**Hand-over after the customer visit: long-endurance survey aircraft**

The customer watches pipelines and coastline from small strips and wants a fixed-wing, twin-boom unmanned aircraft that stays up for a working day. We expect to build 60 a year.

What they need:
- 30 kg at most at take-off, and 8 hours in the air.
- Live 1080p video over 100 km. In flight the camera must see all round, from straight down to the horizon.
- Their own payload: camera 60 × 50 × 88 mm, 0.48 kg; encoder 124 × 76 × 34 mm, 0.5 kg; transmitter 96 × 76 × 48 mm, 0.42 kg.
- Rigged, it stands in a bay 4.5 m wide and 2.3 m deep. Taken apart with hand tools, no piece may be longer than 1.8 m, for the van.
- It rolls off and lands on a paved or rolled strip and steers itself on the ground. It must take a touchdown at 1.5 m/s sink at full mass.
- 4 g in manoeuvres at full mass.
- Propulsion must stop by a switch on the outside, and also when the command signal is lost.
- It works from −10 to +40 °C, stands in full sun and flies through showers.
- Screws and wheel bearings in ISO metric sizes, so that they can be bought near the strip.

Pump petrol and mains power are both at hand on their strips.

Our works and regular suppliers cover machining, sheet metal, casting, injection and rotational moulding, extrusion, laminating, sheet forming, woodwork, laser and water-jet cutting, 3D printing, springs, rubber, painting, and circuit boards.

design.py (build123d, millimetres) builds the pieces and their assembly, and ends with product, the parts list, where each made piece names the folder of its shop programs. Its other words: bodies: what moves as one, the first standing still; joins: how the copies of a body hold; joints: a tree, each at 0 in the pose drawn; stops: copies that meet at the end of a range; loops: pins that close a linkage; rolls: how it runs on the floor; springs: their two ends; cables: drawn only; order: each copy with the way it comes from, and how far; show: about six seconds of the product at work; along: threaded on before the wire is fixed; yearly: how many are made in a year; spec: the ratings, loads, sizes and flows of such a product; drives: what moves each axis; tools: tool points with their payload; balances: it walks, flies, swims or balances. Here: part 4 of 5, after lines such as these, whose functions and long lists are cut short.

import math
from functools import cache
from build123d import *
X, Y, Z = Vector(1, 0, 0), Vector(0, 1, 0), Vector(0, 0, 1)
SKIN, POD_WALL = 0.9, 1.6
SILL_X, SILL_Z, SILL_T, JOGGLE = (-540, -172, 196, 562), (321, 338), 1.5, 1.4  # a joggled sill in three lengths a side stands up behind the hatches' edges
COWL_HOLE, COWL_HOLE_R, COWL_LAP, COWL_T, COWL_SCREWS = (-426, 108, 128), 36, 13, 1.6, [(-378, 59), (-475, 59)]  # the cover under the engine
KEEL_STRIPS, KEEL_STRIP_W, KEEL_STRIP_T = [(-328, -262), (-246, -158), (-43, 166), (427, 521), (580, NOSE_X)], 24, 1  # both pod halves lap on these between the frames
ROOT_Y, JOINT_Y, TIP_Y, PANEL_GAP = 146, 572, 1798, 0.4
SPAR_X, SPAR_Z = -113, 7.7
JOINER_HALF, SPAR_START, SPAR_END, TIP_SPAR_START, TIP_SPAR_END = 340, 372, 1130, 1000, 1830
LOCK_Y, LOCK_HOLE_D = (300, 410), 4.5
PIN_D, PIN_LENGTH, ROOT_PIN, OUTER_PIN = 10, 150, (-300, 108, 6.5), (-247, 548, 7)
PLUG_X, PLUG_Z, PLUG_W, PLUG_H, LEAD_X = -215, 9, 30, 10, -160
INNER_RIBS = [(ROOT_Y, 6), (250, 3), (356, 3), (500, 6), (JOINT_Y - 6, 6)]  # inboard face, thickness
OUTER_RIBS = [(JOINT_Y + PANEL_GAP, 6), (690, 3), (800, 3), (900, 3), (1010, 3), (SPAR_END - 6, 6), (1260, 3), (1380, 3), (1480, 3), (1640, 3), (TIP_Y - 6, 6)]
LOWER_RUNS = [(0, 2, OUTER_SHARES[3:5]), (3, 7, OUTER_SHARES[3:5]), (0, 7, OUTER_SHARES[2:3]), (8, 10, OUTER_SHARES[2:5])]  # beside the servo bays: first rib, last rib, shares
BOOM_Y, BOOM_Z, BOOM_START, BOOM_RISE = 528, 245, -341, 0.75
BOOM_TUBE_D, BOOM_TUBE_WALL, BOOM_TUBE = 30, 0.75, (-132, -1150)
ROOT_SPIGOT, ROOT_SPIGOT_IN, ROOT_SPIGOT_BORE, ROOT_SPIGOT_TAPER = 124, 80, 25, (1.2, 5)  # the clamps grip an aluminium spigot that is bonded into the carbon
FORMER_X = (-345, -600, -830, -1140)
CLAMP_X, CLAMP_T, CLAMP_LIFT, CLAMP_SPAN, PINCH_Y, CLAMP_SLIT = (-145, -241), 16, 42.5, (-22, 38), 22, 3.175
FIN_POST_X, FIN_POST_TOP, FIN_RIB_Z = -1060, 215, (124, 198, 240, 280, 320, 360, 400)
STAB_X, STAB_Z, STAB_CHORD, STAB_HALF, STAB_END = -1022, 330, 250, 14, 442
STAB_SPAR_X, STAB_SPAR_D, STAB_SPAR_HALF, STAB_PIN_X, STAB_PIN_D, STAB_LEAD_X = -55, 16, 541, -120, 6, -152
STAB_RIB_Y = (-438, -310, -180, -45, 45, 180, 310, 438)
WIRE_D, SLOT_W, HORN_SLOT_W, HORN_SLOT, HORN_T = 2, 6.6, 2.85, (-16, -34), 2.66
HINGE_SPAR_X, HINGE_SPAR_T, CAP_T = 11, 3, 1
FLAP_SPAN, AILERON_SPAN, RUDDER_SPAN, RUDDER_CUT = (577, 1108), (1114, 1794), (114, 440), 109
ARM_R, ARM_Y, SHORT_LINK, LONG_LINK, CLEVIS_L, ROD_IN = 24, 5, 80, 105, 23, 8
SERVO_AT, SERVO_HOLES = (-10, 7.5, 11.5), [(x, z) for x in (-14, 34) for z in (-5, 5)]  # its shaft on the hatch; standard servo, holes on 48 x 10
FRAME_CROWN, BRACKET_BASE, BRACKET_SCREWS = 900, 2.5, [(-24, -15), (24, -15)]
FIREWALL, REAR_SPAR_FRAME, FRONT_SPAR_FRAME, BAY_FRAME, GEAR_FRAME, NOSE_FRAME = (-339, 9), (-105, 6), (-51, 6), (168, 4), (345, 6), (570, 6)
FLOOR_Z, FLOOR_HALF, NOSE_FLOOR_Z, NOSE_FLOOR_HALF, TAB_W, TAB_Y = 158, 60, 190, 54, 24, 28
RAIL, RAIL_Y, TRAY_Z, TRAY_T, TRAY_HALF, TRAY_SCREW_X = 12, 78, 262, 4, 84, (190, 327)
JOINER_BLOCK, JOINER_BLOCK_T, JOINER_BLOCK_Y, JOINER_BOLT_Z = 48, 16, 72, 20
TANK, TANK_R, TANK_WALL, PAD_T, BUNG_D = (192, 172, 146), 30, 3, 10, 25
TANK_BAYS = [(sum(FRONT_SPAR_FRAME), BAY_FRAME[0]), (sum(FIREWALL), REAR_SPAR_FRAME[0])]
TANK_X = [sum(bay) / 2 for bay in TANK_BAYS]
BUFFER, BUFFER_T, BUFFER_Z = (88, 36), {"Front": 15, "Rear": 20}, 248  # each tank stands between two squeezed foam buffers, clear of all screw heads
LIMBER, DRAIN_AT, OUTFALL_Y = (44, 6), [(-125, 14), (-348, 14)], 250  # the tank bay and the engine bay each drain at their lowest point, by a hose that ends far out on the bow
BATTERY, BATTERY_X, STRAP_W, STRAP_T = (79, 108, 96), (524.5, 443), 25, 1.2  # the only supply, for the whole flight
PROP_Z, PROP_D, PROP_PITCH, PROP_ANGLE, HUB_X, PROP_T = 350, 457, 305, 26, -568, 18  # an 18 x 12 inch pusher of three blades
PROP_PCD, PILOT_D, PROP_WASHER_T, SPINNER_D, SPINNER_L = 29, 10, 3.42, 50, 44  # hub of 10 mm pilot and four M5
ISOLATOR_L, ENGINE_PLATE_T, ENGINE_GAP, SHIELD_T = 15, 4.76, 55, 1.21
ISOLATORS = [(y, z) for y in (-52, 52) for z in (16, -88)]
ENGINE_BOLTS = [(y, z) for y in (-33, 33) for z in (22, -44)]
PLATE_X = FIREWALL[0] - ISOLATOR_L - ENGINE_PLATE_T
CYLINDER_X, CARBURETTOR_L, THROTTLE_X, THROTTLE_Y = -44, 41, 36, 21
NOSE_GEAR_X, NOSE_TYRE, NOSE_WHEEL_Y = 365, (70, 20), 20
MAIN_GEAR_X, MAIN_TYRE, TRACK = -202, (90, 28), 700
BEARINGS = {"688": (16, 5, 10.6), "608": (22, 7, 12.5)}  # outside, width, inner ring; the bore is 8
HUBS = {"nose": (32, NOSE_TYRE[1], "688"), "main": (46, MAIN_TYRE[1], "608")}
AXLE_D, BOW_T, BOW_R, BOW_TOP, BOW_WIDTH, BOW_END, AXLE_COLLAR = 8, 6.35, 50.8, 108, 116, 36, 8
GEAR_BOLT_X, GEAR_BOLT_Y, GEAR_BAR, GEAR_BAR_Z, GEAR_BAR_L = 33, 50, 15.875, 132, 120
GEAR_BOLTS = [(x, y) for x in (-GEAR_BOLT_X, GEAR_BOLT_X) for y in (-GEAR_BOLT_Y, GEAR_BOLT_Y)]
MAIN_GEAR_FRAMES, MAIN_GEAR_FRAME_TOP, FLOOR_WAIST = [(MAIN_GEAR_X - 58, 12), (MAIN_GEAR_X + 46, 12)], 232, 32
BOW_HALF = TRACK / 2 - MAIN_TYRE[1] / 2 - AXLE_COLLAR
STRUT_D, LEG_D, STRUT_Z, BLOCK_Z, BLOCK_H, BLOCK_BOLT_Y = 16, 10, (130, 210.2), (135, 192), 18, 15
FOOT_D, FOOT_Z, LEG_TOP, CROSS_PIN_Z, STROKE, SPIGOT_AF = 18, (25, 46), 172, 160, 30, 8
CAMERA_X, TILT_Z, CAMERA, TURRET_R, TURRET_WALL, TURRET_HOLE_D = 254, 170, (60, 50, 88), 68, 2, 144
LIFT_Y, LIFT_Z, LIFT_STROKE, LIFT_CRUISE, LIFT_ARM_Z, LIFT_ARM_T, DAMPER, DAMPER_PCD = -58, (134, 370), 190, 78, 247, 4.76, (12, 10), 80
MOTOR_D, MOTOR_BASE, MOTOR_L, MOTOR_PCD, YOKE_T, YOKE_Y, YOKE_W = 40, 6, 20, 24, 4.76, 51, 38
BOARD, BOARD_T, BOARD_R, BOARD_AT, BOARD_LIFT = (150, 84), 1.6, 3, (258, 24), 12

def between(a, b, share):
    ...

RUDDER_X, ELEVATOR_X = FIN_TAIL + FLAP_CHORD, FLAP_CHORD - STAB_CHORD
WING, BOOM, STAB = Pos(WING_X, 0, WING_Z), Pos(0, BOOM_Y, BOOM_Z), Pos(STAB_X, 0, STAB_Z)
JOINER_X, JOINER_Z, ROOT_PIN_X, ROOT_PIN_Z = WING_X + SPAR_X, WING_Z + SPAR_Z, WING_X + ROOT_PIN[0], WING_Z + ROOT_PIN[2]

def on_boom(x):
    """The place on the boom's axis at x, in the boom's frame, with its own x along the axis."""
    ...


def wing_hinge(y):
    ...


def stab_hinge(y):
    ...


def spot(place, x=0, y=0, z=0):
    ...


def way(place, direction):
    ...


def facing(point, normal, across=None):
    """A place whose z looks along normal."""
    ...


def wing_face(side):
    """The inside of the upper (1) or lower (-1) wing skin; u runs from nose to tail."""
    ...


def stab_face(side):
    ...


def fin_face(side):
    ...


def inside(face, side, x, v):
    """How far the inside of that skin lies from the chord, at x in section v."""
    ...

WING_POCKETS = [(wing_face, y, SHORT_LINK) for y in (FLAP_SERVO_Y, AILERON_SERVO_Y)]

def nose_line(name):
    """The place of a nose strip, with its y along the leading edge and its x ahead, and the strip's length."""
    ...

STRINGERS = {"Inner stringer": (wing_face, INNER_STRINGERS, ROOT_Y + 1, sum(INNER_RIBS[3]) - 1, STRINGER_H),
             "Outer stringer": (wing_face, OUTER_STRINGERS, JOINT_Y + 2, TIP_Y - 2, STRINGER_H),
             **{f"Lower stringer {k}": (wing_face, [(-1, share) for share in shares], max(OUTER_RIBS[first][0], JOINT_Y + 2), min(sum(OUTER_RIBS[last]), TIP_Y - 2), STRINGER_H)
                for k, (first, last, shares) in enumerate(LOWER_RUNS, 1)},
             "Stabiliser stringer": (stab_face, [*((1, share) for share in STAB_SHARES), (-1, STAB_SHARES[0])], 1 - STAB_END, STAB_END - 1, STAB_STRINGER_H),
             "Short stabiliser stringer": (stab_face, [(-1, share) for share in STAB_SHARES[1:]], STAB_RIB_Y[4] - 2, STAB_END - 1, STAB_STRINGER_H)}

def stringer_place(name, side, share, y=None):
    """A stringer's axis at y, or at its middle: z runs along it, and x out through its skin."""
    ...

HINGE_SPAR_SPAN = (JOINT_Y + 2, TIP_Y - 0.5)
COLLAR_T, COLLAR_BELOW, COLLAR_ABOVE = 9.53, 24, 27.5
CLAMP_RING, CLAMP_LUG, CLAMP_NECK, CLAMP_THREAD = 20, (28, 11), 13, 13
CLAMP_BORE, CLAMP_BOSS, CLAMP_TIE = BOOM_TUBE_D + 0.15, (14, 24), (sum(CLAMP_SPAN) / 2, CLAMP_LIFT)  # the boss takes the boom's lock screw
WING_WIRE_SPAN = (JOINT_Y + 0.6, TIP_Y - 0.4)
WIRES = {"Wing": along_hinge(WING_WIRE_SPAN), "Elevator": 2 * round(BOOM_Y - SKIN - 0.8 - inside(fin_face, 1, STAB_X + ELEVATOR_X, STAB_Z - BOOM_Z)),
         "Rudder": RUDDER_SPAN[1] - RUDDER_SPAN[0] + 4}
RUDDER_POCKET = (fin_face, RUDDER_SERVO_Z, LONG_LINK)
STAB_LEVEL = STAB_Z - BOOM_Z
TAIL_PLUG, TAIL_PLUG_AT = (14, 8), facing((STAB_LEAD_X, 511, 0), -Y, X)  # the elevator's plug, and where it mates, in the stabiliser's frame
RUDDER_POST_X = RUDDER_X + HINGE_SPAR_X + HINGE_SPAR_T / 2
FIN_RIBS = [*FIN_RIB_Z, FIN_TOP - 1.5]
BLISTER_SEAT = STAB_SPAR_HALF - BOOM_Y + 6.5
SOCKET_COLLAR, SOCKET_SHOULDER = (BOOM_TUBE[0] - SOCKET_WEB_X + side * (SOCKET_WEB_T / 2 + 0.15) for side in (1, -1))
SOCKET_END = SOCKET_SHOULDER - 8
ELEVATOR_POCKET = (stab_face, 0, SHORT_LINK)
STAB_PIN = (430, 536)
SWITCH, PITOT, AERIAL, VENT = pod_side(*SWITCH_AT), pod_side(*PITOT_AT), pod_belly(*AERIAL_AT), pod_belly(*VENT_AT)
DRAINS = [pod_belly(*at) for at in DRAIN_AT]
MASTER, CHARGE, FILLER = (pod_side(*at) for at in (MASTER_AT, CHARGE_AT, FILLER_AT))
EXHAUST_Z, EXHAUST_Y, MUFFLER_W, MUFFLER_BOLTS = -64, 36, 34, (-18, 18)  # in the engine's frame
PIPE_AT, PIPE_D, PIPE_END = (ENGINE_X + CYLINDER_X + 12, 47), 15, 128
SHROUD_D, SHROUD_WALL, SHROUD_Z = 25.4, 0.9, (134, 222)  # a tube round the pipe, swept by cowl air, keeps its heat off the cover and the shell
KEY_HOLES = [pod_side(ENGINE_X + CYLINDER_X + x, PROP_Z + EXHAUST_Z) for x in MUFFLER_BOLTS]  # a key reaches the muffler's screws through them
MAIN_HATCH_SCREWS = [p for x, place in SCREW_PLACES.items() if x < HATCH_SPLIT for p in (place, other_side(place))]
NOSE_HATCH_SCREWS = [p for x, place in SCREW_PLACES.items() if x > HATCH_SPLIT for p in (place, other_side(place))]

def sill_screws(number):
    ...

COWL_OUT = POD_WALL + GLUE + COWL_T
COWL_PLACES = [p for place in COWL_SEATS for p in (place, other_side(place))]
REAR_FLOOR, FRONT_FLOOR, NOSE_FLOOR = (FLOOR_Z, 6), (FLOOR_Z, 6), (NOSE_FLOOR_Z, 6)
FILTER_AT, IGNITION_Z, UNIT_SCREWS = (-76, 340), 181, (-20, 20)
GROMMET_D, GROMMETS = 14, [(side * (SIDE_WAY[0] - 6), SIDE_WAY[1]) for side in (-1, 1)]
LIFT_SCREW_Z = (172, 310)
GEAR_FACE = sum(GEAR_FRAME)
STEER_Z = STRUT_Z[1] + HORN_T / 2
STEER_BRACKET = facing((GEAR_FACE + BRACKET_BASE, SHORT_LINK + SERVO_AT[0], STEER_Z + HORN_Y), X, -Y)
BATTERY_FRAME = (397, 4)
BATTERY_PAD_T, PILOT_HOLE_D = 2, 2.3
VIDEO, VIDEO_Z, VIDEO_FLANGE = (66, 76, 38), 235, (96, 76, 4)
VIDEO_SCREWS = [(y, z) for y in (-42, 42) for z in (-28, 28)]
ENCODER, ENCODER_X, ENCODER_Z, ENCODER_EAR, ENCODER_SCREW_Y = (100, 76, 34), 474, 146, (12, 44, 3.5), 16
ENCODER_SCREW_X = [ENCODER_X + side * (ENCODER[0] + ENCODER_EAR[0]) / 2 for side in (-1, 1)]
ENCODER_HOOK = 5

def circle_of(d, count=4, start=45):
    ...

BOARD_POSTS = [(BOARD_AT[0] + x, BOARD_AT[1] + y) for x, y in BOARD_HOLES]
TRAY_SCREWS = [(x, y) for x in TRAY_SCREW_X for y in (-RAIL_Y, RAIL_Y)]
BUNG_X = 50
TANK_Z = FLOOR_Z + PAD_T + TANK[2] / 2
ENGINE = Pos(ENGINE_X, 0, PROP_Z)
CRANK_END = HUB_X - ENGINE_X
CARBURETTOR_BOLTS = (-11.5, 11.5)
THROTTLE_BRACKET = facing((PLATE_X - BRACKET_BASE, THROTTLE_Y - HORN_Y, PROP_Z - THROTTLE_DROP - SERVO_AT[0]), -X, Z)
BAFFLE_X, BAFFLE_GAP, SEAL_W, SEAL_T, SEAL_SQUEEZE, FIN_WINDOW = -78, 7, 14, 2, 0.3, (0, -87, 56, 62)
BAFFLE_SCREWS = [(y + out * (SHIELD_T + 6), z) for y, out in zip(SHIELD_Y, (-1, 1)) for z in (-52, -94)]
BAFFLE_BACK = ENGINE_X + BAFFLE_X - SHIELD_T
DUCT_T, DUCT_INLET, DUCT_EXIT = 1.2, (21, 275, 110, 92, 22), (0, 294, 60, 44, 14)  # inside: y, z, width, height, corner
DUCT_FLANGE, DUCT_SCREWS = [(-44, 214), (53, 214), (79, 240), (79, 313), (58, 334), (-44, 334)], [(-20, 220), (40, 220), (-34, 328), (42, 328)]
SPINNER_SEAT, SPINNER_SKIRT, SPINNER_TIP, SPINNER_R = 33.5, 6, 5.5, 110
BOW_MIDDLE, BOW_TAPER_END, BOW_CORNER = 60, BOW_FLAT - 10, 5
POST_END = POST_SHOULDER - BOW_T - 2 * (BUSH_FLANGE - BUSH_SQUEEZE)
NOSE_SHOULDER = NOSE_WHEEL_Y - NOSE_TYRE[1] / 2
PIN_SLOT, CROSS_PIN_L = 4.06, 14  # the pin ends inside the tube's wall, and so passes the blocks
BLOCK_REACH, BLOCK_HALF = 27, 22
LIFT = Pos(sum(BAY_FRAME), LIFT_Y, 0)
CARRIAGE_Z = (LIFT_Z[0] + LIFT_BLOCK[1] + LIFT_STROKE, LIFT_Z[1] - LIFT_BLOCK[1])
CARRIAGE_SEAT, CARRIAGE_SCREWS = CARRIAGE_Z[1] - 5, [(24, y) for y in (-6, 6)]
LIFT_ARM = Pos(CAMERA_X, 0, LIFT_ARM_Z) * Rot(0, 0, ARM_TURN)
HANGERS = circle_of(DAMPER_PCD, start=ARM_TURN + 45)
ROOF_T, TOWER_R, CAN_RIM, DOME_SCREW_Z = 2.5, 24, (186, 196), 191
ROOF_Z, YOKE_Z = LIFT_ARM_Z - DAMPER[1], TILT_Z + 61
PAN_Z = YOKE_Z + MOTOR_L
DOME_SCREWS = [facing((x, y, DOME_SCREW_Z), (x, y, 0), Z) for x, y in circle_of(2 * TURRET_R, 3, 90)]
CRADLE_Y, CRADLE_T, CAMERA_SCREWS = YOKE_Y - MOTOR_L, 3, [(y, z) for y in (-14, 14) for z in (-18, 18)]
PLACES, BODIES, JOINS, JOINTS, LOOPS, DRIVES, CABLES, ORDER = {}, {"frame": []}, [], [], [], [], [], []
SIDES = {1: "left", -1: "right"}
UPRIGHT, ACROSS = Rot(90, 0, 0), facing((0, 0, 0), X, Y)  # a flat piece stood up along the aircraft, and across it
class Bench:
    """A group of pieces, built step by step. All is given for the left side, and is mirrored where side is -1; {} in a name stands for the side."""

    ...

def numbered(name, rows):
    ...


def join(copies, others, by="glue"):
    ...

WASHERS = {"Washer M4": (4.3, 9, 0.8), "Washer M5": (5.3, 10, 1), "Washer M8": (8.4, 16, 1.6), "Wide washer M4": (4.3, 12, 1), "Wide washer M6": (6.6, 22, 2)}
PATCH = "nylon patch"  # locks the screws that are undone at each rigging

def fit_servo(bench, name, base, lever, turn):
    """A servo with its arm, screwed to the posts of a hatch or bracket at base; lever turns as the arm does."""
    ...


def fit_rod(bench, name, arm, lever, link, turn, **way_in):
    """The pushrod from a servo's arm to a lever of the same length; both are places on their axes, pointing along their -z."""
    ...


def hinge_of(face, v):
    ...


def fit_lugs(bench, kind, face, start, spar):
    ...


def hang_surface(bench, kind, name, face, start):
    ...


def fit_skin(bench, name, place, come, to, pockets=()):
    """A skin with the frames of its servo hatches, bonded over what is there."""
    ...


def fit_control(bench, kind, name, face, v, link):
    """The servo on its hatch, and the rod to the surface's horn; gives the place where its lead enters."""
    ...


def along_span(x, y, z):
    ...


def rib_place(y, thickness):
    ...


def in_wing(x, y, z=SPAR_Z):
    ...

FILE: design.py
def fit_stringers(bench, names, frame, ribs):
    """Lays stringers in the notches of ribs, which are given by their y; gives those under the upper (1) and the lower (-1) skin."""
    under = {1: [], -1: []}
    for name in names:
        face, rows, start, end, _ = STRINGERS[name]
        for side, share in rows:
            for half in (1, -1) if face is stab_face and start > 0 else (1,):
                place = frame * Pos(0, (half - 1) * (start + end) / 2, 0) * stringer_place(name, side, share)
                under[side] += bench.put(name, place, way(place, X), 12, to=[rib for y, rib in ribs if start < y * half < end])
    return under


def fit_wing_stringers(bench, panel, names, rows, ribs):
    """The stringers and the nose strip of a wing panel; gives what each skin is bonded to."""
    under = fit_stringers(bench, names, WING, [(y + thickness / 2, rib) for (y, thickness), rib in zip(rows, ribs)])
    strip = bench.put(panel + " nose strip {}", WING * nose_line(panel)[0], X, 20, to=ribs)
    return {side: stringers + strip for side, stringers in under.items()}


def inner_panel(side):
    panel = Bench("{} inner panel", side)
    sleeve = panel.put("Spar sleeve", WING * along_span(SPAR_X, ROOT_Y, SPAR_Z))
    ribs = [rib for k, row in enumerate(INNER_RIBS[:-1]) for rib in panel.place(f"Inner rib {k + 1}", rib_place(*row), sleeve, flip="z")]
    panel.step(ribs + panel.place("Lock collar", [WING * Pos(SPAR_X, y, SPAR_Z) * UPRIGHT for y in LOCK_Y], sleeve, flip="z"), Y, JOINT_Y - ROOT_Y + 10)
    panel.put("Incidence pin", WING * along_span(*ROOT_PIN), -Y, PIN_LENGTH, to=ribs[:2])
    panel.put("Wing plug", WING * along_span(PLUG_X, ROOT_Y, PLUG_Z), -Y, 20, to=ribs[:1])
    pair, (front, rear) = Bench("{} boom clamps", side), (BOOM * on_boom(x) * Pos(0, *CLAMP_TIE) for x in CLAMP_X)
    pair.put("Clamp spacer", rear * facing((CLAMP_T / 2, 0, 0), X, Y))
    clamps = [clamp for x, out in zip(CLAMP_X, (1, -1)) for clamp in pair.put("Boom clamp", BOOM * on_boom(x) * ACROSS, X * out, 10, flip="z")]
    pair.screw("Cap screw M4x25", [place * facing((out * CLAMP_T / 2, 0, 0), X * out) for place, out in ((front, 1), (rear, -1))])
    panel.take(pair, Y, 20)
    ribs += panel.put(f"Inner rib {len(INNER_RIBS)}", rib_place(*INNER_RIBS[-1]), Y, 20, to=sleeve, flip="z")
    panel.screw("Cap screw M5x16", [BOOM * on_boom(x) * facing((0, y + out * 6, CLAMP_LIFT), Y * out) for x in CLAMP_X for y, out in zip(CLAMP_SPAN, (-1, 1))], "Washer M5")
    panel.put("Wing socket", WING * along_span(PLUG_X, JOINT_Y, PLUG_Z), Y, 20, to=ribs[-1:])
    under = fit_wing_stringers(panel, "Inner", ["Inner stringer"], INNER_RIBS, ribs[:-1])
    bottom = fit_skin(panel, "Inner bottom skin {}", WING, -Z, ribs + under[-1])
    fit_skin(panel, "Inner top skin {}", WING, Z, ribs + under[1] + bottom)
    nose = Bench("{} boom nose", side)
    nose.put("Boom fairing {}", BOOM, to=bottom)
    nose.put("Boom socket", BOOM_MOUTH, way(BOOM_MOUTH, Z), 18)
    nose.put("Thin nut M12x1", BOOM_MOUTH * facing((0, 0, SOCKET_SHOULDER), -Z, Y), -way(BOOM_MOUTH, Z), 10)
    panel.take(nose, -Z, 80)
    panel.lead(5, [(in_wing(PLUG_X, y, PLUG_Z + rise), Y) for y, rise in ((ROOT_Y + 12, 0), (250, 0), (356, 0), (503, 0), (BOOM_Y + CLAMP_TIE[0], 6), (JOINT_Y - 13, 0))])
    panel.lead(4, [(in_wing(PLUG_X + 8, ROOT_Y + 12, PLUG_Z), Y), *((in_wing(LEAD_X, y, PLUG_Z), Y) for y in (250, 356, 506)), (in_wing(LEAD_X + 4, BOOM_Y, -14), (1, 0, -1.5)),
                   (spot(BOOM_MOUTH, 16.5, 0, -30), X), (spot(BOOM_MOUTH, 9, 0, -52), -Z), (spot(BOOM_MOUTH, z=SOCKET_END), -X)])
    return panel, clamps


BOOM_MOUTH = BOOM * on_boom(BOOM_TUBE[0]) * facing((0, 0, 0), -X, Z)


def outer_panel(side):
    panel = Bench("{} outer panel", side)
    tip_spar = Bench("{} tip spar", side)
    carbon = tip_spar.put("Tip spar", WING * along_span(SPAR_X, TIP_SPAR_START, SPAR_Z))
    rings = tip_spar.put("Spar ring", [WING * along_span(SPAR_X, y, SPAR_Z) for y in (TIP_SPAR_START + 3, SPAR_END - 3)], -Y, 140, to=carbon)
    spar = panel.put("Outer spar", WING * along_span(SPAR_X, SPAR_START, SPAR_Z), to=rings)
    panel.take(tip_spar, Y, 140)
    ribs = [rib for k, row in enumerate(OUTER_RIBS) for rib in panel.place(f"Outer rib {k + 1}", rib_place(*row), spar if row[0] < SPAR_END else carbon, flip="z")]
    panel.step(ribs, Y, TIP_SPAR_END - JOINT_Y + 10)
    panel.put("Incidence pin", WING * along_span(*OUTER_PIN), -Y, PIN_LENGTH, to=ribs[:2])
    panel.put("Wing plug", WING * along_span(PLUG_X, JOINT_Y + PANEL_GAP, PLUG_Z), -Y, 20, to=ribs[:1])
    hinge_spar = panel.put("Wing hinge spar", WING * wing_hinge(HINGE_SPAR_SPAN[0]) * Pos(HINGE_SPAR_X + HINGE_SPAR_T / 2, 0, 0) * ACROSS, -X, 10, to=ribs, flip="z")
    controls = [("Flap", "{} flap", FLAP_SPAN[0], WING_POCKETS[0]), ("Aileron", "{} aileron", AILERON_SPAN[0], WING_POCKETS[1])]
    for kind, _, start, _ in controls:
        fit_lugs(panel, kind, wing_face, start, hinge_spar)
    under = fit_wing_stringers(panel, "Outer", ["Outer stringer", *numbered("Lower stringer", LOWER_RUNS)], OUTER_RIBS, ribs)
    bottom = fit_skin(panel, "Outer bottom skin {}", WING, -Z, ribs + hinge_spar + under[-1], WING_POCKETS)
    fit_skin(panel, "Outer top skin {}", WING, Z, ribs + hinge_spar + under[1] + bottom)
    for kind, name, start, _ in controls:
        hang_surface(panel, kind, name, wing_face, start)
    panel.put("Wing tip {}", WING, Y, 40, to=ribs[-1:] + carbon)
    wire = hinge_of(wing_face, WING_WIRE_SPAN[0]) * along_span(0, 0, 0)
    panel.put("Wing hinge wire", wire, -way(wire, Z), round(WIRES["Wing"]) + 5)
    for (kind, name, _, pocket), shift in zip(controls, (-3, 3)):
        entry = fit_control(panel, kind, name, *pocket)
        ways = [(in_wing(LEAD_X + shift, y + 3, lead_level(y)), Y) for y, _ in OUTER_RIBS[1:] if y < pocket[1]]
        panel.lead(2.5, [(in_wing(PLUG_X + shift, JOINT_Y + PANEL_GAP + 12, PLUG_Z), Y), *ways, (spot(entry, 12, -14), Y), (entry.position, -way(entry, X))])
    return panel


def lead_level(y):
    return (inside(wing_face, 1, LEAD_X, y) + inside(wing_face, -1, LEAD_X, y)) / 2


# ---------------------------------------------------------------- tail
def boom(side):
    frame = Bench("{} boom", side)
    carbon = frame.put("Boom tube", BOOM_MOUTH * Pos(0, 0, ROOT_SPIGOT))
    spigot = frame.put("Boom spigot", BOOM_MOUTH, -way(BOOM_MOUTH, Z), ROOT_SPIGOT_IN + 5, to=carbon)
    frame.put("Boom plug", BOOM_MOUTH, -way(BOOM_MOUTH, Z), 15, to=spigot)
    formers = [former for k, x in enumerate(FORMER_X) for former in frame.place(f"Boom former {k + 1}", BOOM * on_boom(x) * ACROSS, carbon, flip="z")]
    post = frame.place("Fin post", BOOM * Pos(FIN_POST_X, 0, 0) * ACROSS, carbon, flip="z")
    frame.step(formers + post, way(BOOM_MOUTH, Z), BOOM_START - BOOM_TUBE[1])
    socket = frame.put("Stabiliser socket", BOOM, -X, 10, to=post)
    hinge_post = frame.put("Rudder post", BOOM * Pos(RUDDER_POST_X, 0, 0) * ACROSS, -X, 10, to=socket, flip="z")
    low = [rib for k, z in enumerate(FIN_RIBS, 1) if z < FIN_POST_TOP for rib in frame.put(f"Fin rib {k}", BOOM * Pos(0, 0, z), Y, 35, to=hinge_post + post)]
    ribs = [rib for k, z in enumerate(FIN_RIBS, 1) if z > FIN_POST_TOP for rib in frame.put(f"Fin rib {k}", BOOM * Pos(0, 0, z), X, 10, to=hinge_post)]
    low += frame.put("Fin heel rib", BOOM * Pos(0, 0, RUDDER_CUT - 1.5), -X, 10, to=hinge_post)
    bushes = fit_lugs(frame, "Rudder", fin_face, RUDDER_SPAN[1], hinge_post)
    strip = frame.put("Fin nose strip", BOOM * nose_line("Fin")[0], X, 20, to=ribs[2:4], flip="z")
    skeleton = formers + post + socket + hinge_post + low + ribs + strip
    inner = fit_skin(frame, "Boom inner shell {}", BOOM, -Y, skeleton, [RUDDER_POCKET])
    outer = fit_skin(frame, "Boom outer shell {}", BOOM, Y, skeleton + inner)
    hang_surface(frame, "Rudder", "{} rudder", fin_face, RUDDER_SPAN[1])
    frame.put("Rudder hinge wire", BOOM * Pos(RUDDER_X, 0, RUDDER_SPAN[0] - 2), Z, WIRES["Rudder"] + 5, to=bushes[:1])
    frame.put("Fin cap", BOOM, Z, 10, to=ribs[-1:])
    frame.put("Blister {}", BOOM, Y, 10, to=outer)
    if side > 0:
        frame.put("Elevator socket", STAB * TAIL_PLUG_AT, -Y, 15, to=inner)
        frame.lead(2.5, [*boom_way(2), (spot(STAB * TAIL_PLUG_AT, -3, 0, -19), (0.5, -0.5, 1)), (spot(STAB * TAIL_PLUG_AT, z=-10), -Y)])
    entry = fit_control(frame, "Rudder", "{} rudder", *RUDDER_POCKET)
    frame.lead(2.5, [*boom_way(-2), (spot(BOOM, STAB_X + STAB_LEAD_X - 14, 0, STAB_LEVEL + 12), Z), (spot(entry, 14, 14), Z), (entry.position, -X)])
    return frame


def boom_way(y):
    """From the plug, down the tube and up into the fin."""
    aft = way(BOOM_MOUTH, Z)
    return [(spot(BOOM * on_boom(BOOM_TUBE[0] - 10), y=y), aft), (spot(BOOM * on_boom(BOOM_TUBE[1] - 8), y=y), aft), (spot(BOOM, STAB_X + STAB_LEAD_X - 14, y, 45), Z)]


def tail():
    stab = Bench("tail")
    spar = stab.put("Stabiliser spar", STAB * along_span(STAB_SPAR_X, -STAB_SPAR_HALF, 0))
    ribs = stab.put("Stabiliser rib", [STAB * Pos(0, y, 0) * UPRIGHT for y in STAB_RIB_Y], Y, 2 * STAB_SPAR_HALF, to=spar)
    hinge_spar = stab.put("Elevator spar", STAB * stab_hinge(0) * Pos(HINGE_SPAR_X + HINGE_SPAR_T / 2, 0, 0) * ACROSS, -X, 10, to=ribs)
    fit_lugs(stab, "Elevator", stab_face, 3 - STAB_END, hinge_spar)
    strip = stab.put("Stabiliser nose strip", STAB * nose_line("Stabiliser")[0], X, 20, to=ribs)
    under = fit_stringers(stab, ["Stabiliser stringer", "Short stabiliser stringer"], STAB, list(zip(STAB_RIB_Y, ribs)))
    bottom = fit_skin(stab, "Stabiliser bottom skin", STAB, -Z, ribs + hinge_spar + strip + under[-1], [ELEVATOR_POCKET])
    fit_skin(stab, "Stabiliser top skin", STAB, Z, ribs + hinge_spar + strip + under[1] + bottom)
    hang_surface(stab, "Elevator", "elevator", stab_face, 3 - STAB_END)
    stab.put("Elevator hinge wire", STAB * along_span(ELEVATOR_X, -WIRES["Elevator"] / 2, 0), Y, WIRES["Elevator"] + 5)
    entry = fit_control(stab, "Elevator", "elevator", *ELEVATOR_POCKET)
    stab.lead(2.5, [(spot(STAB * TAIL_PLUG_AT, z=12), -Y), *((spot(STAB, STAB_LEAD_X, y, 0), -Y) for y in STAB_RIB_Y[:4:-1]),
                    (spot(STAB, -84, STAB_RIB_Y[4], 0), -Y), (spot(entry, 16, 14), -Y), (entry.position, -X)])
    for side, rib in ((1, ribs[-1]), (-1, ribs[0])):
        end = Bench("{} end", side)
        end.steps = stab.steps
        end.put("Spar plug", STAB * along_span(STAB_SPAR_X, STAB_SPAR_HALF, 0), Y, 25, to=spar)
        pin = end.put("Stabiliser pin", STAB * along_span(STAB_PIN_X, STAB_PIN[0], 0), Y, 20, to=[rib])
        root = end.put("Stabiliser root {}", STAB, Y, 110, to=spar + pin)
        if side > 0:
            end.put("Elevator plug", STAB * TAIL_PLUG_AT, Y, 25, to=root)
        end.take(boom(side), Y, 50)
        end.screw("Cap screw M4x20", [STAB * facing((STAB_SPAR_X, BOOM_Y + BLISTER_SEAT, 0), Y)], lock=PATCH)
    return stab


# ---------------------------------------------------------------- wheels and nose gear
def fit_wheel(bench, kind, name, axle, on):
    """A wheel on two bearings; axle is the place of its inner face, z outward."""
    title, (_, width, bearing) = kind.capitalize(), HUBS[kind]
    depth, out, middle = BEARINGS[bearing][1], way(axle, Z), axle * Pos(0, 0, width / 2)
    wheel = Bench(name, bench.side)
    hub_ = wheel.put(f"{title} hub", middle, body=name)
    for z, come in ((0, -out), (width - depth, out)):
        seat = axle * Pos(0, 0, z)
        wheel.step(wheel.place(f"Bearing {bearing} outer ring", seat, hub_, "press", name) + wheel.place(f"Bearing {bearing} inner ring", seat, body=on), come, 10)
        if not z:
            wheel.put(f"{title} wheel spacer", axle * Pos(0, 0, width - depth), out, width, body=on)
    tyre_ = wheel.put(f"{title} tyre", middle, out, width + 5, to=hub_, body=name)
    bench.take(wheel, out, width + 5)
    bench.screw("Button screw M4x10", [axle * Pos(0, 0, width)], "Wide washer M4", body=on)
    WHEELS.append([bench.hinge(name, on, middle.position, out), tyre_[0]])


WHEELS, STEERING, THROTTLE = [], (-30, 30), (-37.5, 37.5)
STRUT = Pos(NOSE_GEAR_X, 0, 0)


def nose_strut():
    strut = Bench("nose strut")
    leg = strut.put("Nose leg", STRUT, body="nose leg")
    strut.put("Nose axle", STRUT * along_span(0, 0, NOSE_TYRE[0] / 2), Y, 45, to=leg, by="press", body="nose leg")
    strut.put("Nose spring", STRUT * Pos(0, 0, FOOT_Z[1]), Z, LEG_TOP, body="nose leg")
    strut.put("Steering tube", STRUT, Z, 90, body="steering")
    strut.put("Cross pin", STRUT * along_span(0, -CROSS_PIN_L / 2, CROSS_PIN_Z), Y, 20, to=leg, by="press", body="nose leg")
    JOINTS.append({"name": "nose spring", "type": "slide", "on": "steering", "moves": "nose leg", "at": [NOSE_GEAR_X, 0, CROSS_PIN_Z], "axis": [0, 0, 1], "range": [0, STROKE]})
    for side in SIDES:
        end = Bench("{} end", side)
        end.steps = strut.steps
        fit_wheel(end, "nose", "{} nose wheel", STRUT * along_span(0, NOSE_SHOULDER, NOSE_TYRE[0] / 2), "nose leg")
    return strut


def fit_bracket(bench, name, base, turn, behind):
    """A servo on a bracket that is screwed to a plate, whose far face lies behind it."""
    bracket = Bench(name + " bracket")
    bracket.put("Servo bracket", base)
    arm = fit_servo(bracket, name, base, base * Rot(0, 180, 0), turn)
    bench.take(bracket, way(base, Z), 10)
    bench.screw("Tapping screw 2.9x13", [base * facing((x, y, -BRACKET_BASE - behind), -Z) for x, y in BRACKET_SCREWS])
    return arm


def frame_place(frame):
    return Pos(frame[0] + frame[1] / 2, 0, 0) * ACROSS


def nose_gear():
    gear = Bench("nose gear")
    frame = gear.put("Nose gear frame", frame_place(GEAR_FRAME))
    gear.put("Steering block", [STRUT * Pos(0, 0, z) for z in BLOCK_Z], X, 10)
    bolts = [(y, z + BLOCK_H / 2) for y in (-BLOCK_BOLT_Y, BLOCK_BOLT_Y) for z in BLOCK_Z]
    gear.screw("Cap screw M4x40", [facing((GEAR_FACE + BLOCK_REACH, *at), X) for at in bolts], lock=None)
    gear.put("Washer M4", [facing((GEAR_FRAME[0], *at), -X) for at in bolts], -X, 10)
    gear.put("Lock nut M4", [facing((GEAR_FRAME[0] - WASHERS["Washer M4"][2], *at), -X) for at in bolts], -X, 10)
    gear.hinge("steering", "frame", STRUT.position, Z, STEERING)
    gear.take(nose_strut(), -Z, 95)
    gear.put("Steering arm", STRUT * Pos(0, 0, STEER_Z) * Rot(0, 0, 90), Z, 10, body="steering")
    gear.screw("Button screw M4x10", [STRUT * Pos(0, 0, STEER_Z + HORN_T / 2)], "Wide washer M4", body="steering")
    arm = fit_bracket(gear, "steering", STEER_BRACKET, STEERING, GEAR_FRAME[1])
    fit_rod(gear, "steering", arm, Location((NOSE_GEAR_X, 0, STEER_Z), arm.orientation), SHORT_LINK, STEERING)
    return gear, frame


def main_gear():
    gear = Bench("main gear")
    gear.put("Main gear bow", Pos(MAIN_GEAR_X, 0, BOW_TOP))
    for side in SIDES:
        end = Bench("{} end", side)
        end.steps = gear.steps
        axle = along_span(MAIN_GEAR_X, BOW_HALF, MAIN_TYRE[0] / 2)
        end.put("Main axle", axle, Y, 25)
        end.put("Washer M8", axle * facing((0, 0, -BOW_T), -Z), -Y, 15)
        end.put("Lock nut M8", axle * facing((0, 0, -BOW_T - WASHERS["Washer M8"][2]), -Z), -Y, 15)
        fit_wheel(end, "main", "{} main wheel", axle * Pos(0, 0, AXLE_COLLAR), "frame")
    return gear


# ---------------------------------------------------------------- engine, camera and electronics
CRANK = ENGINE * Rot(PROP_ANGLE, 0, 0)
ENGINE_TORQUE, ENGINE_RPM = 5, 7200


def power_unit():
    unit = Bench("power unit")
    crank = unit.place("Crankshaft", CRANK, body="propeller")
    engine = unit.place("Engine", ENGINE)
    unit.step(engine + crank)
    DRIVES.append({"joint": unit.hinge("propeller", "frame", ENGINE.position, -X), "by": engine + crank, "rated": ENGINE_TORQUE, "peak": 1.2 * ENGINE_TORQUE, "speed": 6 * ENGINE_RPM})
    shroud = Bench("shroud")
    shield = shroud.put("Heat shield", ENGINE)
    shroud.put("Clinch nut M3", [ENGINE * facing((BAFFLE_X + SHIELD_T, *at), X) for at in BAFFLE_SCREWS], X, 5, to=shield, by="press")
    unit.take(shroud, X, 90)
    lever = ENGINE * Pos(THROTTLE_X, THROTTLE_Y, 0) * Rot(0, 90, 0)
    unit.step(unit.place("Carburettor", ENGINE) + unit.place("Throttle", lever, body="throttle"), X, 10)
    unit.hinge("throttle", "frame", lever.position, -Y, THROTTLE)
    unit.screw("Cap screw M4x50", [ENGINE * facing((CARBURETTOR_L, y, y), X) for y in CARBURETTOR_BOLTS])
    unit.put("Engine stand off", [facing((PLATE_X, y, PROP_Z + z), X) for y, z in ENGINE_BOLTS], X, 10)
    mount = Bench("engine mount")
    mount.put("Engine plate", Pos(PLATE_X + ENGINE_PLATE_T / 2, 0, PROP_Z) * ACROSS)
    arm = fit_bracket(mount, "throttle", THROTTLE_BRACKET, THROTTLE, ENGINE_PLATE_T)
    unit.take(mount, X, 60)
    unit.screw("Cap screw M5x70", [facing((PLATE_X + ENGINE_PLATE_T, y, PROP_Z + z), X) for y, z in ENGINE_BOLTS], "Washer M5")
    fit_rod(unit, "throttle", arm, Location(lever.position, arm.orientation), SHORT_LINK, THROTTLE, path=[[-6.3, 0, 0], [0, 0, -110]])
    return unit


def firewall_forward():
    wall = Bench("firewall")
    bulkhead = wall.put("Firewall", frame_place(FIREWALL))
    seats = [(y, PROP_Z + z) for y, z in ISOLATORS]
    wall.put("Isolator", [facing((FIREWALL[0], *at), -X) for at in seats], -X, 10)
    wall.screw("Cap screw M5x16", [facing((sum(FIREWALL), *at), X) for at in seats], "Washer M5")
    wall.put("Ignition unit", facing((FIREWALL[0], 0, IGNITION_Z), -X, Y), -X, 10)
    wall.screw("Cap screw M4x16", [facing((sum(FIREWALL), y, IGNITION_Z), X) for y in UNIT_SCREWS], "Washer M4")
    wall.put("Grommet", [facing((FIREWALL[0], *at), X) for at in GROMMETS], X, 15)
    wall.take(power_unit(), -X, 30)
    wall.screw("Cap screw M5x10", [facing((PLATE_X, *at), -X) for at in seats])
    wall.put("Muffler", ENGINE, -Z, 100)
    wall.screw("Cap screw M5x45", [ENGINE * facing((CYLINDER_X + x, EXHAUST_Y + MUFFLER_W, EXHAUST_Z), Y) for x in MUFFLER_BOLTS])
    baffle = Bench("baffle")
    sheet = baffle.put("Cooling baffle", frame_place((BAFFLE_BACK, SHIELD_T)))
    baffle.put("Baffle seal", frame_place((BAFFLE_BACK - SEAL_T, SEAL_T)), -X, 10, to=sheet)
    baffle.put("Clinch nut M3", [facing((BAFFLE_BACK + SHIELD_T, *at), X) for at in DUCT_SCREWS], X, 5, to=sheet, by="press")
    baffle.put("Outlet duct", Pos(), -X, 10)
    baffle.screw("Button screw M3x6", [facing((BAFFLE_BACK - DUCT_T, *at), -X) for at in DUCT_SCREWS], lock=PATCH)
    wall.take(baffle, -X, 110)
    wall.screw("Button screw M3x6", [facing((BAFFLE_BACK, y, PROP_Z + z), -X) for y, z in BAFFLE_SCREWS])
    return wall, bulkhead


TRAY_TOP, PAN, TILT = TRAY_Z + TRAY_T, (-180, 180), (0, 100)
UNITS_Y, UNITS = -48, {"Autopilot": (266, TRAY_TOP), "Telemetry modem": (318, TRAY_TOP), "Satellite receiver": (276, TRAY_TOP + 20)}
GIMBAL_TORQUE, GIMBAL_SPEED, LIFT_FORCE, LIFT_SPEED = 0.15, 60, 60, 40


def gimbal_motor(bench, name, place, on, axis, turn, come):
    unit = bench.step(bench.place("Gimbal motor", place, body=on) + bench.place("Gimbal rotor", place, body=name), come, 10)
    DRIVES.append({"joint": bench.hinge(name, on, place.position, axis, turn), "by": unit, "rated": GIMBAL_TORQUE, "peak": 2 * GIMBAL_TORQUE, "speed": GIMBAL_SPEED})


def fit_lift(bench):
    """The turret's slide, screwed to the bay frame."""
    name = "camera lift"
    unit = bench.step(bench.place("Camera lift", LIFT) + bench.place("Lift carriage", LIFT, body=name), X, 10)
    bench.screw("Button screw M4x10", [facing((BAY_FRAME[0], LIFT_Y, z), -X) for z in LIFT_SCREW_Z], "Wide washer M4")
    JOINTS.append({"name": name, "type": "slide", "on": "frame", "moves": name, "at": bench.vector(spot(LIFT, 11, 0, CARRIAGE_Z[0])), "axis": [0, 0, -1], "range": [0, LIFT_STROKE]})
    DRIVES.append({"joint": name, "by": unit, "rated": LIFT_FORCE, "peak": 2 * LIFT_FORCE, "speed": LIFT_SPEED})


TURRET = Pos(CAMERA_X, 0, 0)


def turret():
    unit, can, lift = Bench("turret"), Bench("turret can"), "camera lift"
    bolts, yoke, head = circle_of(MOTOR_PCD), Pos(CAMERA_X, 0, YOKE_Z), Pos(CAMERA_X, 0, TILT_Z)
    gimbal_motor(unit, "camera pan", facing((CAMERA_X, 0, PAN_Z), -Z, X), lift, Z, PAN, None)
    unit.put("Gimbal yoke", yoke, -Z, 10, body="camera pan")
    unit.screw("Button screw M3x8", [yoke * facing((x, y, -YOKE_T), -Z) for x, y in bolts], body="camera pan")
    gimbal_motor(unit, "camera tilt", head * facing((0, YOKE_Y, 0), -Y, X), "camera pan", -Y, TILT, -Y)
    unit.screw("Button screw M3x8", [head * facing((x, YOKE_Y + YOKE_T, z), Y) for x, z in bolts], body="camera pan")
    unit.put("Camera cradle", head, -Y, 10, body="camera tilt")
    unit.screw("Button screw M3x6", [head * facing((x, CRADLE_Y - CRADLE_T, z), -Y) for x, z in bolts], body="camera tilt")
    unit.put("Camera", head, X, 70, body="camera tilt")
    unit.screw("Cap screw M3x8", [head * facing((-CAMERA[0] / 2 - CRADLE_T, y, z), -X) for y, z in CAMERA_SCREWS], body="camera tilt")
    can.put("Turret can", TURRET, body=lift)
    can.put("Turret damper", [TURRET * Pos(*at, ROOF_Z) for at in HANGERS], Z, 10, body=lift)
    can.screw("Button screw M3x6", [TURRET * facing((*at, ROOF_Z - ROOF_T), -Z) for at in HANGERS], body=lift)
    unit.take(can, Z, 70)
    unit.screw("Button screw M3x6", [TURRET * Pos(*at, PAN_Z + ROOF_T) for at in bolts], body=lift)
    unit.put("Lift arm", LIFT_ARM, Z, 15, body=lift)
    unit.screw("Button screw M3x8", [TURRET * Pos(*at, LIFT_ARM_Z + LIFT_ARM_T) for at in HANGERS], body=lift)
    unit.put("Camera window", TURRET, -Z, 80, body=lift)
    unit.screw("Tapping screw 2.2x6.5", [TURRET * place for place in DOME_SCREWS], body=lift)
    return unit


def avionics():
    tray = Bench("avionics")
    board = tray.put("Avionics tray", Pos(0, 0, TRAY_Z + TRAY_T / 2))
    tray.put("Board post", [Pos(*at, TRAY_TOP) for at in BOARD_POSTS], Z, 10)
    tray.screw("Cap screw M3x8", [facing((*at, TRAY_Z), -Z) for at in BOARD_POSTS])
    tray.put("Distribution board", Pos(*BOARD_AT, TRAY_TOP + BOARD_LIFT), Z, 10)
    tray.screw("Button screw M3x6", [Pos(*at, TRAY_TOP + BOARD_LIFT + BOARD_T) for at in BOARD_POSTS])
    for name, (x, z) in UNITS.items():
        tray.put(name, Pos(x, UNITS_Y, z), Z, 10, to=board if z == TRAY_TOP else ["Autopilot-1"])
    return tray


# ---------------------------------------------------------------- pod, and the whole aircraft
def floor_place(floor):
    return Pos(0, 0, floor[0] - floor[1] / 2)


def pod_skeleton():
    """Frames, floors and rails from the firewall to the nose gear; gives those that the shells are bonded to."""
    pod = Bench("pod skeleton")
    wall, frames = firewall_forward()
    pod.take(wall)
    floor = pod.put("Gear floor", floor_place(REAR_FLOOR), X, 15, to=frames)
    frames = frames + pod.put("Rear spar frame", frame_place(REAR_SPAR_FRAME), X, 15, to=floor)
    cradle = Bench("gear cradle")
    bars = cradle.put("Gear bar", [Pos(MAIN_GEAR_X, y, GEAR_BAR_Z) for y in (-GEAR_BOLT_Y, GEAR_BOLT_Y)])
    ribs = [rib for k, out in ((1, -X), (2, X)) for rib in cradle.put(f"Main gear frame {k}", frame_place(MAIN_GEAR_FRAMES[k - 1]), out, 20, to=bars + floor)]
    pod.take(cradle, -Z, 100)
    pod.put("Joiner block", [Pos(JOINER_X, y, JOINER_Z) * UPRIGHT for y in (-JOINER_BLOCK_Y, JOINER_BLOCK_Y)], X, 10)
    frames += pod.put("Front spar frame", frame_place(FRONT_SPAR_FRAME), X, 10)
    pod.screw("Cap screw M5x16", [facing((x, y, JOINER_Z + z), X * out) for x, out in ((REAR_SPAR_FRAME[0], -1), (sum(FRONT_SPAR_FRAME), 1))
                                  for y in (-JOINER_BLOCK_Y, JOINER_BLOCK_Y) for z in (-JOINER_BOLT_Z, JOINER_BOLT_Z)], "Washer M5")
    front_floor = pod.put("Tank floor", floor_place(FRONT_FLOOR), X, 15, to=frames[-1:])
    frames += pod.put("Bay frame", frame_place(BAY_FRAME), X, 15, to=front_floor)
    pod.put("Bay grommet", [facing((BAY_FRAME[0], *at), X) for at in GROMMETS], X, 10)
    fit_lift(pod)
    rails = pod.put("Tray rail", [Pos(0, y, TRAY_Z) for y in (-RAIL_Y, RAIL_Y)], X, 15, to=frames[-1:])
    gear, gear_frame = nose_gear()
    pod.take(gear, X, 15)
    join(gear_frame, rails)
    for x, under, bay, walls, (name, thickness) in zip(TANK_X, (front_floor, floor), TANK_BAYS, (frames[2:4], frames[:2]), BUFFER_T.items()):
        pod.put("Tank pad", [Pos(x, y, FLOOR_Z + PAD_T / 2) for y in (7 - FLOOR_HALF, FLOOR_HALF - 7)], Z, 10, to=under)
        for face, wall_, out in zip(bay, walls, (1, -1)):
            pod.put(f"{name} tank buffer", Pos(face + out * thickness / 2, 0, BUFFER_Z) * ACROSS, X * out, 10, to=[wall_])
    return pod, frames + ribs + gear_frame


def battery_bay():
    bay = Bench("battery bay")
    frames = bay.put("Battery frame", frame_place(BATTERY_FRAME))
    floor = bay.put("Battery floor", floor_place(NOSE_FLOOR), X, 10, to=frames)
    frames = frames + bay.put("Nose frame", frame_place(NOSE_FRAME), X, 10, to=floor)
    return bay, frames


def fit_sills(bench, shell):
    """Bonded along the upper edge of a pod shell."""
    sills = []
    for number in range(1, len(SILL_X)):
        length = Bench(f"{{}} sill {number}", bench.side)
        sills += length.put(f"Sill {number} {{}}", Pos(), to=shell)
        for place in sill_screws(number):
            length.put("Insert M3", place * Pos(0, 0, -POD_WALL - 0.3), way(place, Z), 8, to=sills[-1:], by="press")  # it is set hot
        bench.take(length, -Y, 30)
    bench.put("Sill tape {}", Pos(), Y, 20, to=sills)


CATCH_PLACE = Pos(TANK_X[1], 0, TANK_Z + TANK[2] / 2)

def aircraft():
    plane = Bench("aircraft")
    (skeleton, frames), (bay, nose_frames) = pod_skeleton(), battery_bay()
    left = plane.put("Pod shell left", Pos(), to=frames + nose_frames)
    plane.put("Ignition switch", SWITCH * Pos(0, 0, -POD_WALL - 0.08), -way(SWITCH, Z), 25)
    plane.put("Thin nut M6x0.75", SWITCH, way(SWITCH, Z), 20)
    plane.put("Pitot tube", PITOT, way(PITOT, Z), 15, to=left)
    plane.put("Video aerial", AERIAL, way(AERIAL, Z), 10, to=left)
    plane.put("Vent nipple", VENT, way(VENT, Z), 15, to=left)
    for place in DRAINS:
        plane.put("Drain elbow", place, way(place, Z), 10, to=left)
    plane.put("Master switch", MASTER * Pos(0, 0, -POD_WALL - 0.22), -way(MASTER, Z), 30)
    plane.put("Thin nut M12x1", MASTER, way(MASTER, Z), 30)
    plane.put("Charge socket", CHARGE, way(CHARGE, Z), 25, to=left)
    plane.put("Fuel filler", FILLER, way(FILLER, Z), 25, to=left)
    for place in KEY_HOLES:
        plane.put("Blanking plug", place, way(place, Z), 10)
    strips = [strip for k, (x, _) in enumerate(KEEL_STRIPS, 1) for strip in plane.put(f"Keel strip {k}", Pos(), -X if x > NOSE_FRAME[0] else Z, 20, to=left)]
    fit_sills(plane, left)
    plane.take(skeleton, -Y, 260)
    plane.take(bay, -Y, 220)
    half = Bench("right half", -1)
    shells = left + half.put("Pod shell right", Pos(), to=frames + nose_frames + strips + left)
    fit_sills(half, shells[1:])
    plane.take(half, -Y, 130)
    for place, shell in zip(COWL_PLACES, shells * 2):
        boss, seat = Bench(f"cowl boss {COWL_PLACES.index(place) + 1}"), place * Pos(0, 0, -POD_WALL - 0.25)
        boss.put("Insert M3", seat, way(seat, Z), 8, to=boss.put("Cowl boss", seat, to=[shell]), by="press")
        plane.take(boss, path=[plane.vector(way(seat, Z) * -8), plane.vector(((COWL_HOLE[0] - seat.position.X) / 2, -seat.position.Y / 2, 0)), [0, 0, -100]])
    for number, x in enumerate(ENCODER_SCREW_X, 1):
        plane.step(plane.place(f"Encoder seat {number}", Pos(), shells), path=[[0, 0, 10], [ENCODER_X - x, 0, 0], [0, 0, 220]])

    posts = [(MAIN_GEAR_X + x, y) for x, y in GEAR_BOLTS]
    plane.put("Gear post", [Pos(*at, GEAR_BAR_Z) for at in posts], -Z, 30)
    plane.put("Bow bush", [Pos(*at, BOW_TOP) for at in posts], -Z, 20)
    plane.take(main_gear(), -Z, 20)
    plane.put("Bow bush", [facing((*at, BOW_TOP - BOW_T), -Z) for at in posts], -Z, 10)
    plane.screw("Cap screw M6x50", [facing((*at, GEAR_BAR_Z + POST_END), -Z) for at in posts], "Wide washer M6")
    plane.put("Wing joiner", along_span(JOINER_X, -JOINER_HALF, JOINER_Z), Y, JOINER_HALF + 150)
    for name, lift in (("Washer M4", 0), ("Cap screw M4x16, thread lock", WASHERS["Washer M4"][2])):
        plane.step(plane.place(name, [facing((sum(FRONT_SPAR_FRAME) + lift, y, JOINER_Z), X) for y in (-JOINER_BLOCK_Y, JOINER_BLOCK_Y)]), path=[[30, 0, 0], [0, 0, 140]])
    # Each inner panel goes home while the glue of its fairings and its socket is wet, so that its own pin and plug set them
    wings = [Bench("{} wing", side) for side in SIDES]
    for wing, shell in zip(wings, shells):
        wing.steps = plane.steps
        fairing = wing.put("Root fairing {}", WING, Y, JOINER_HALF - 100, to=[shell])
        wing.put("Root fairing tail {}", WING, Y, 20, to=[shell] + fairing)
        wing.put("Wing socket", WING * along_span(PLUG_X, ROOT_Y - PANEL_GAP, PLUG_Z), Y, 20, to=fairing)
        panel, clamps = inner_panel(wing.side)
        wing.take(panel, Y, JOINER_HALF - 100)
        wing.screw("Cap screw M4x50", [WING * facing((SPAR_X, LOCK_Y[0], SPAR_Z - COLLAR_BELOW), -Z)], lock=PATCH)
        wing.step(wing.place("Pin socket {}", Pos(), [shell]), path=[wing.vector(Y * -45), [0, 0, 150]])
        join(clamps, [f"Boom spigot-{wings.index(wing) + 1}"], "clamp")

    for x, strap, floor in zip(TANK_X, ("Front tank strap", "Rear tank strap"), ("Tank floor-1", "Gear floor-1")):
        tank, place = Bench(strap.removesuffix(" strap")), Pos(x, 0, TANK_Z) * Rot(0, 0, 180)
        vessel = tank.put("Fuel tank", place)
        tank.put("Tank cap", place * Pos(BUNG_X, 0, TANK[2] / 2), Z, TANK[2], to=vessel, by="press")
        plane.take(tank, Z, 200)
        if x == TANK_X[1]:
            vessel = vessel + plane.put("Catch tank", CATCH_PLACE, Z, 30)
        plane.step(plane.place(strap, Pos(x, 0, TANK_Z) * ACROSS, vessel + [floor], "tie"), in_place="tied")  # all straps close by hook and loop
    plane.step(plane.place("Fuel filter", facing((sum(FIREWALL), *FILTER_AT), X, Z)), path=[[30, 0, 0], [0, 0, 80]])
    plane.put("Thin nut M12x1", facing((FIREWALL[0], *FILTER_AT), -X, Z), -X, 20)
    plane.take(turret(), Z, 300)
    plane.screw("Cap screw M4x12", [LIFT * Pos(*at, CARRIAGE_SEAT + LIFT_ARM_T) for at in CARRIAGE_SCREWS], body="camera lift")
    plane.take(avionics(), Z, 140)
    plane.screw("Tapping screw 2.9x13", [Pos(*at, TRAY_TOP) for at in TRAY_SCREWS])
    transmitter = facing((NOSE_FRAME[0] - VIDEO_FLANGE[2], 0, VIDEO_Z), X, Y)
    plane.step(plane.place("Video transmitter", transmitter), path=[[-140, 0, 0], [0, 0, 160]])
    plane.step(plane.place("Wood screw 3x10", [transmitter * facing((*at, 0), -Z) for at in VIDEO_SCREWS]), path=[[-140, 0, 0], [0, 0, 160]])
    plane.step(plane.place("Video encoder", Pos(ENCODER_X, 0, ENCODER_Z)), path=[[-ENCODER_HOOK - 1, 0, 0], [0, 0, 8], [ENCODER_HOOK + 1, 0, 0], [0, 0, 102], [-56, 0, 0], [0, 0, 120]])
    plane.screw("Tapping screw 2.9x9.5", [Pos(ENCODER_SCREW_X[0], y, ENCODER_Z + ENCODER_EAR[2]) for y in (-ENCODER_SCREW_Y, ENCODER_SCREW_Y)])
    for x, name in zip(BATTERY_X, ("front battery", "rear battery")):
        cells = Bench(name)
        pack = cells.put("Battery", Pos(x, 0, NOSE_FLOOR_Z))
        if x == BATTERY_X[0]:
            cells.put("Battery pad", Pos(x + (BATTERY[0] + BATTERY_PAD_T) / 2, 0, VIDEO_Z) * ACROSS, X, 10, to=pack)
        plane.take(cells, path=[[0, 0, 3], [BATTERY_X[1] - 1 - x, 0, 0], [0, 0, 27], [-22, 0, 0], [0, 0, 160]])
        plane.step(plane.place("Battery strap", Pos(x, 0, NOSE_FLOOR_Z) * ACROSS, pack + ["Battery floor-1"], "tie"), in_place="tied")

    plane.take(tail(), way(BOOM_MOUTH, Z), 240)
    for wing in wings:
        wing.screw("Cap screw M4x12", [BOOM * on_boom(CLAMP_X[0]) * facing((0, 0, -CLAMP_BOSS[1]), -Z)], lock=PATCH)
        wing.screw("Cap screw M4x20", [BOOM * on_boom(x) * facing((0, PINCH_Y, -CLAMP_LUG[1]), -Z) for x in CLAMP_X], lock=PATCH)
        wing.take(outer_panel(wing.side), Y, JOINT_Y - SPAR_START + 10)
        wing.screw("Cap screw M4x50", [WING * facing((SPAR_X, LOCK_Y[1], SPAR_Z - COLLAR_BELOW), -Z)], lock=PATCH)

    hub_face = CRANK * Pos(CRANK_END, 0, 0)
    spinner = hub_face * facing((-PROP_T - PROP_WASHER_T, 0, 0), -X, Y)
    plane.put("Propeller", hub_face * Pos(-PROP_T / 2, 0, 0), -X, 30, body="propeller")
    plane.put("Propeller washer", spinner * Pos(0, 0, -PROP_WASHER_T / 2), -X, 10, body="propeller")
    plane.screw("Cap screw M5x35", [spinner * Pos(*at, 0) for at in circle_of(PROP_PCD)], body="propeller")
    plane.put("Spinner", spinner, -X, 15, body="propeller")
    plane.screw("Cap screw M5x45", [spinner * Pos(0, 0, SPINNER_SEAT)], body="propeller")
    cover = Bench("top cover")
    lid, lip = cover.put("Main hatch", Pos()), Bench("hatch lip")
    cover.put("Air scoop", Pos(), Z, 20, to=lid)
    lip.put("Lip tape", Pos(), Z, 10, to=lip.put("Hatch lip", Pos(), to=lid))
    cover.take(lip, -Z, 40)
    plane.take(cover, Z, 90)
    plane.put("Nose hatch", Pos(), Z, 60)
    chin = Bench("chin")
    chin.put("Pipe shroud", Pos(*PIPE_AT, SHROUD_Z[0]), Z, 50, to=chin.put("Cowl cover", Pos()))
    plane.take(chin, -Z, 110)
    plane.screw("Button screw M3x8", MAIN_HATCH_SCREWS + NOSE_HATCH_SCREWS + [place * Pos(0, 0, COWL_OUT - POD_WALL) for place in COWL_PLACES], lock=PATCH)
    ORDER.extend(plane.steps)


aircraft()

# ---------------------------------------------------------------- harness and fuel hoses of the pod
PLUGS = {"front battery": (63, -11), "rear battery": (63, 18), "left wing": (-63, 18), "right wing": (-63, -22), "autopilot": (-25, -34), "throttle": (6, -34),
         "ignition": (-26, 34), "gimbal": (20, -34), "lift": (35, -34), "video": (22, 34), "steering": (51, 35)}  # on the distribution board, no two loads' alike


def plug_end(name, into=False):
    x, y = PLUGS[name]
    return (BOARD_AT[0] + x, BOARD_AT[1] + y, TRAY_TOP + BOARD_LIFT + BOARD_T + 1), Z * (-1 if into else 1)


def beside_tanks(y, z, rise):
    """Through a grommet of the bay frame, rise above its middle, and on along the tanks."""
    grommet = math.copysign(GROMMETS[1][0], y), GROMMETS[1][1] + rise
    return [*(((x, *grommet), -X) for x in (sum(BAY_FRAME) + 6, BAY_FRAME[0] - 6)), ((TANK_X[0], y, z), -X), ((REAR_SPAR_FRAME[0] - 4, y, z), -X)]


def through_firewall(y, z):
    return [((x, y, z), -X) for x in (sum(FIREWALL) + 12, FIREWALL[0] - 4)]


def through_gear_frame(y, z, heading=X):
    return (GEAR_FRAME[0] + 3, y, z), heading


def over_batteries(y, heading=X):
    return [((x, y, 295), heading) for x in (470, NOSE_FRAME[0] + 3)][::round(heading.X)]


def servo_entry(base):
    return spot(base * Pos(*SERVO_AT), 30, -22), -way(base, X)


def along_bow(edge, start, off=0):
    """Beside the bow's leading (1) or trailing (-1) edge from start outward, and down."""
    def beside(y):
        return Vector(MAIN_GEAR_X + edge * (between(BOW_WIDTH, BOW_END, (y - BOW_MIDDLE) / (BOW_TAPER_END - BOW_MIDDLE)) / 2 + 3.5 + off), y, BOW_TOP - BOW_T)

    outward = beside(OUTFALL_Y) - beside(start)
    return [(beside(start), outward.normalized()), (beside(OUTFALL_Y - 22), outward.normalized()), (beside(OUTFALL_Y) - Z * 24, -Z)]
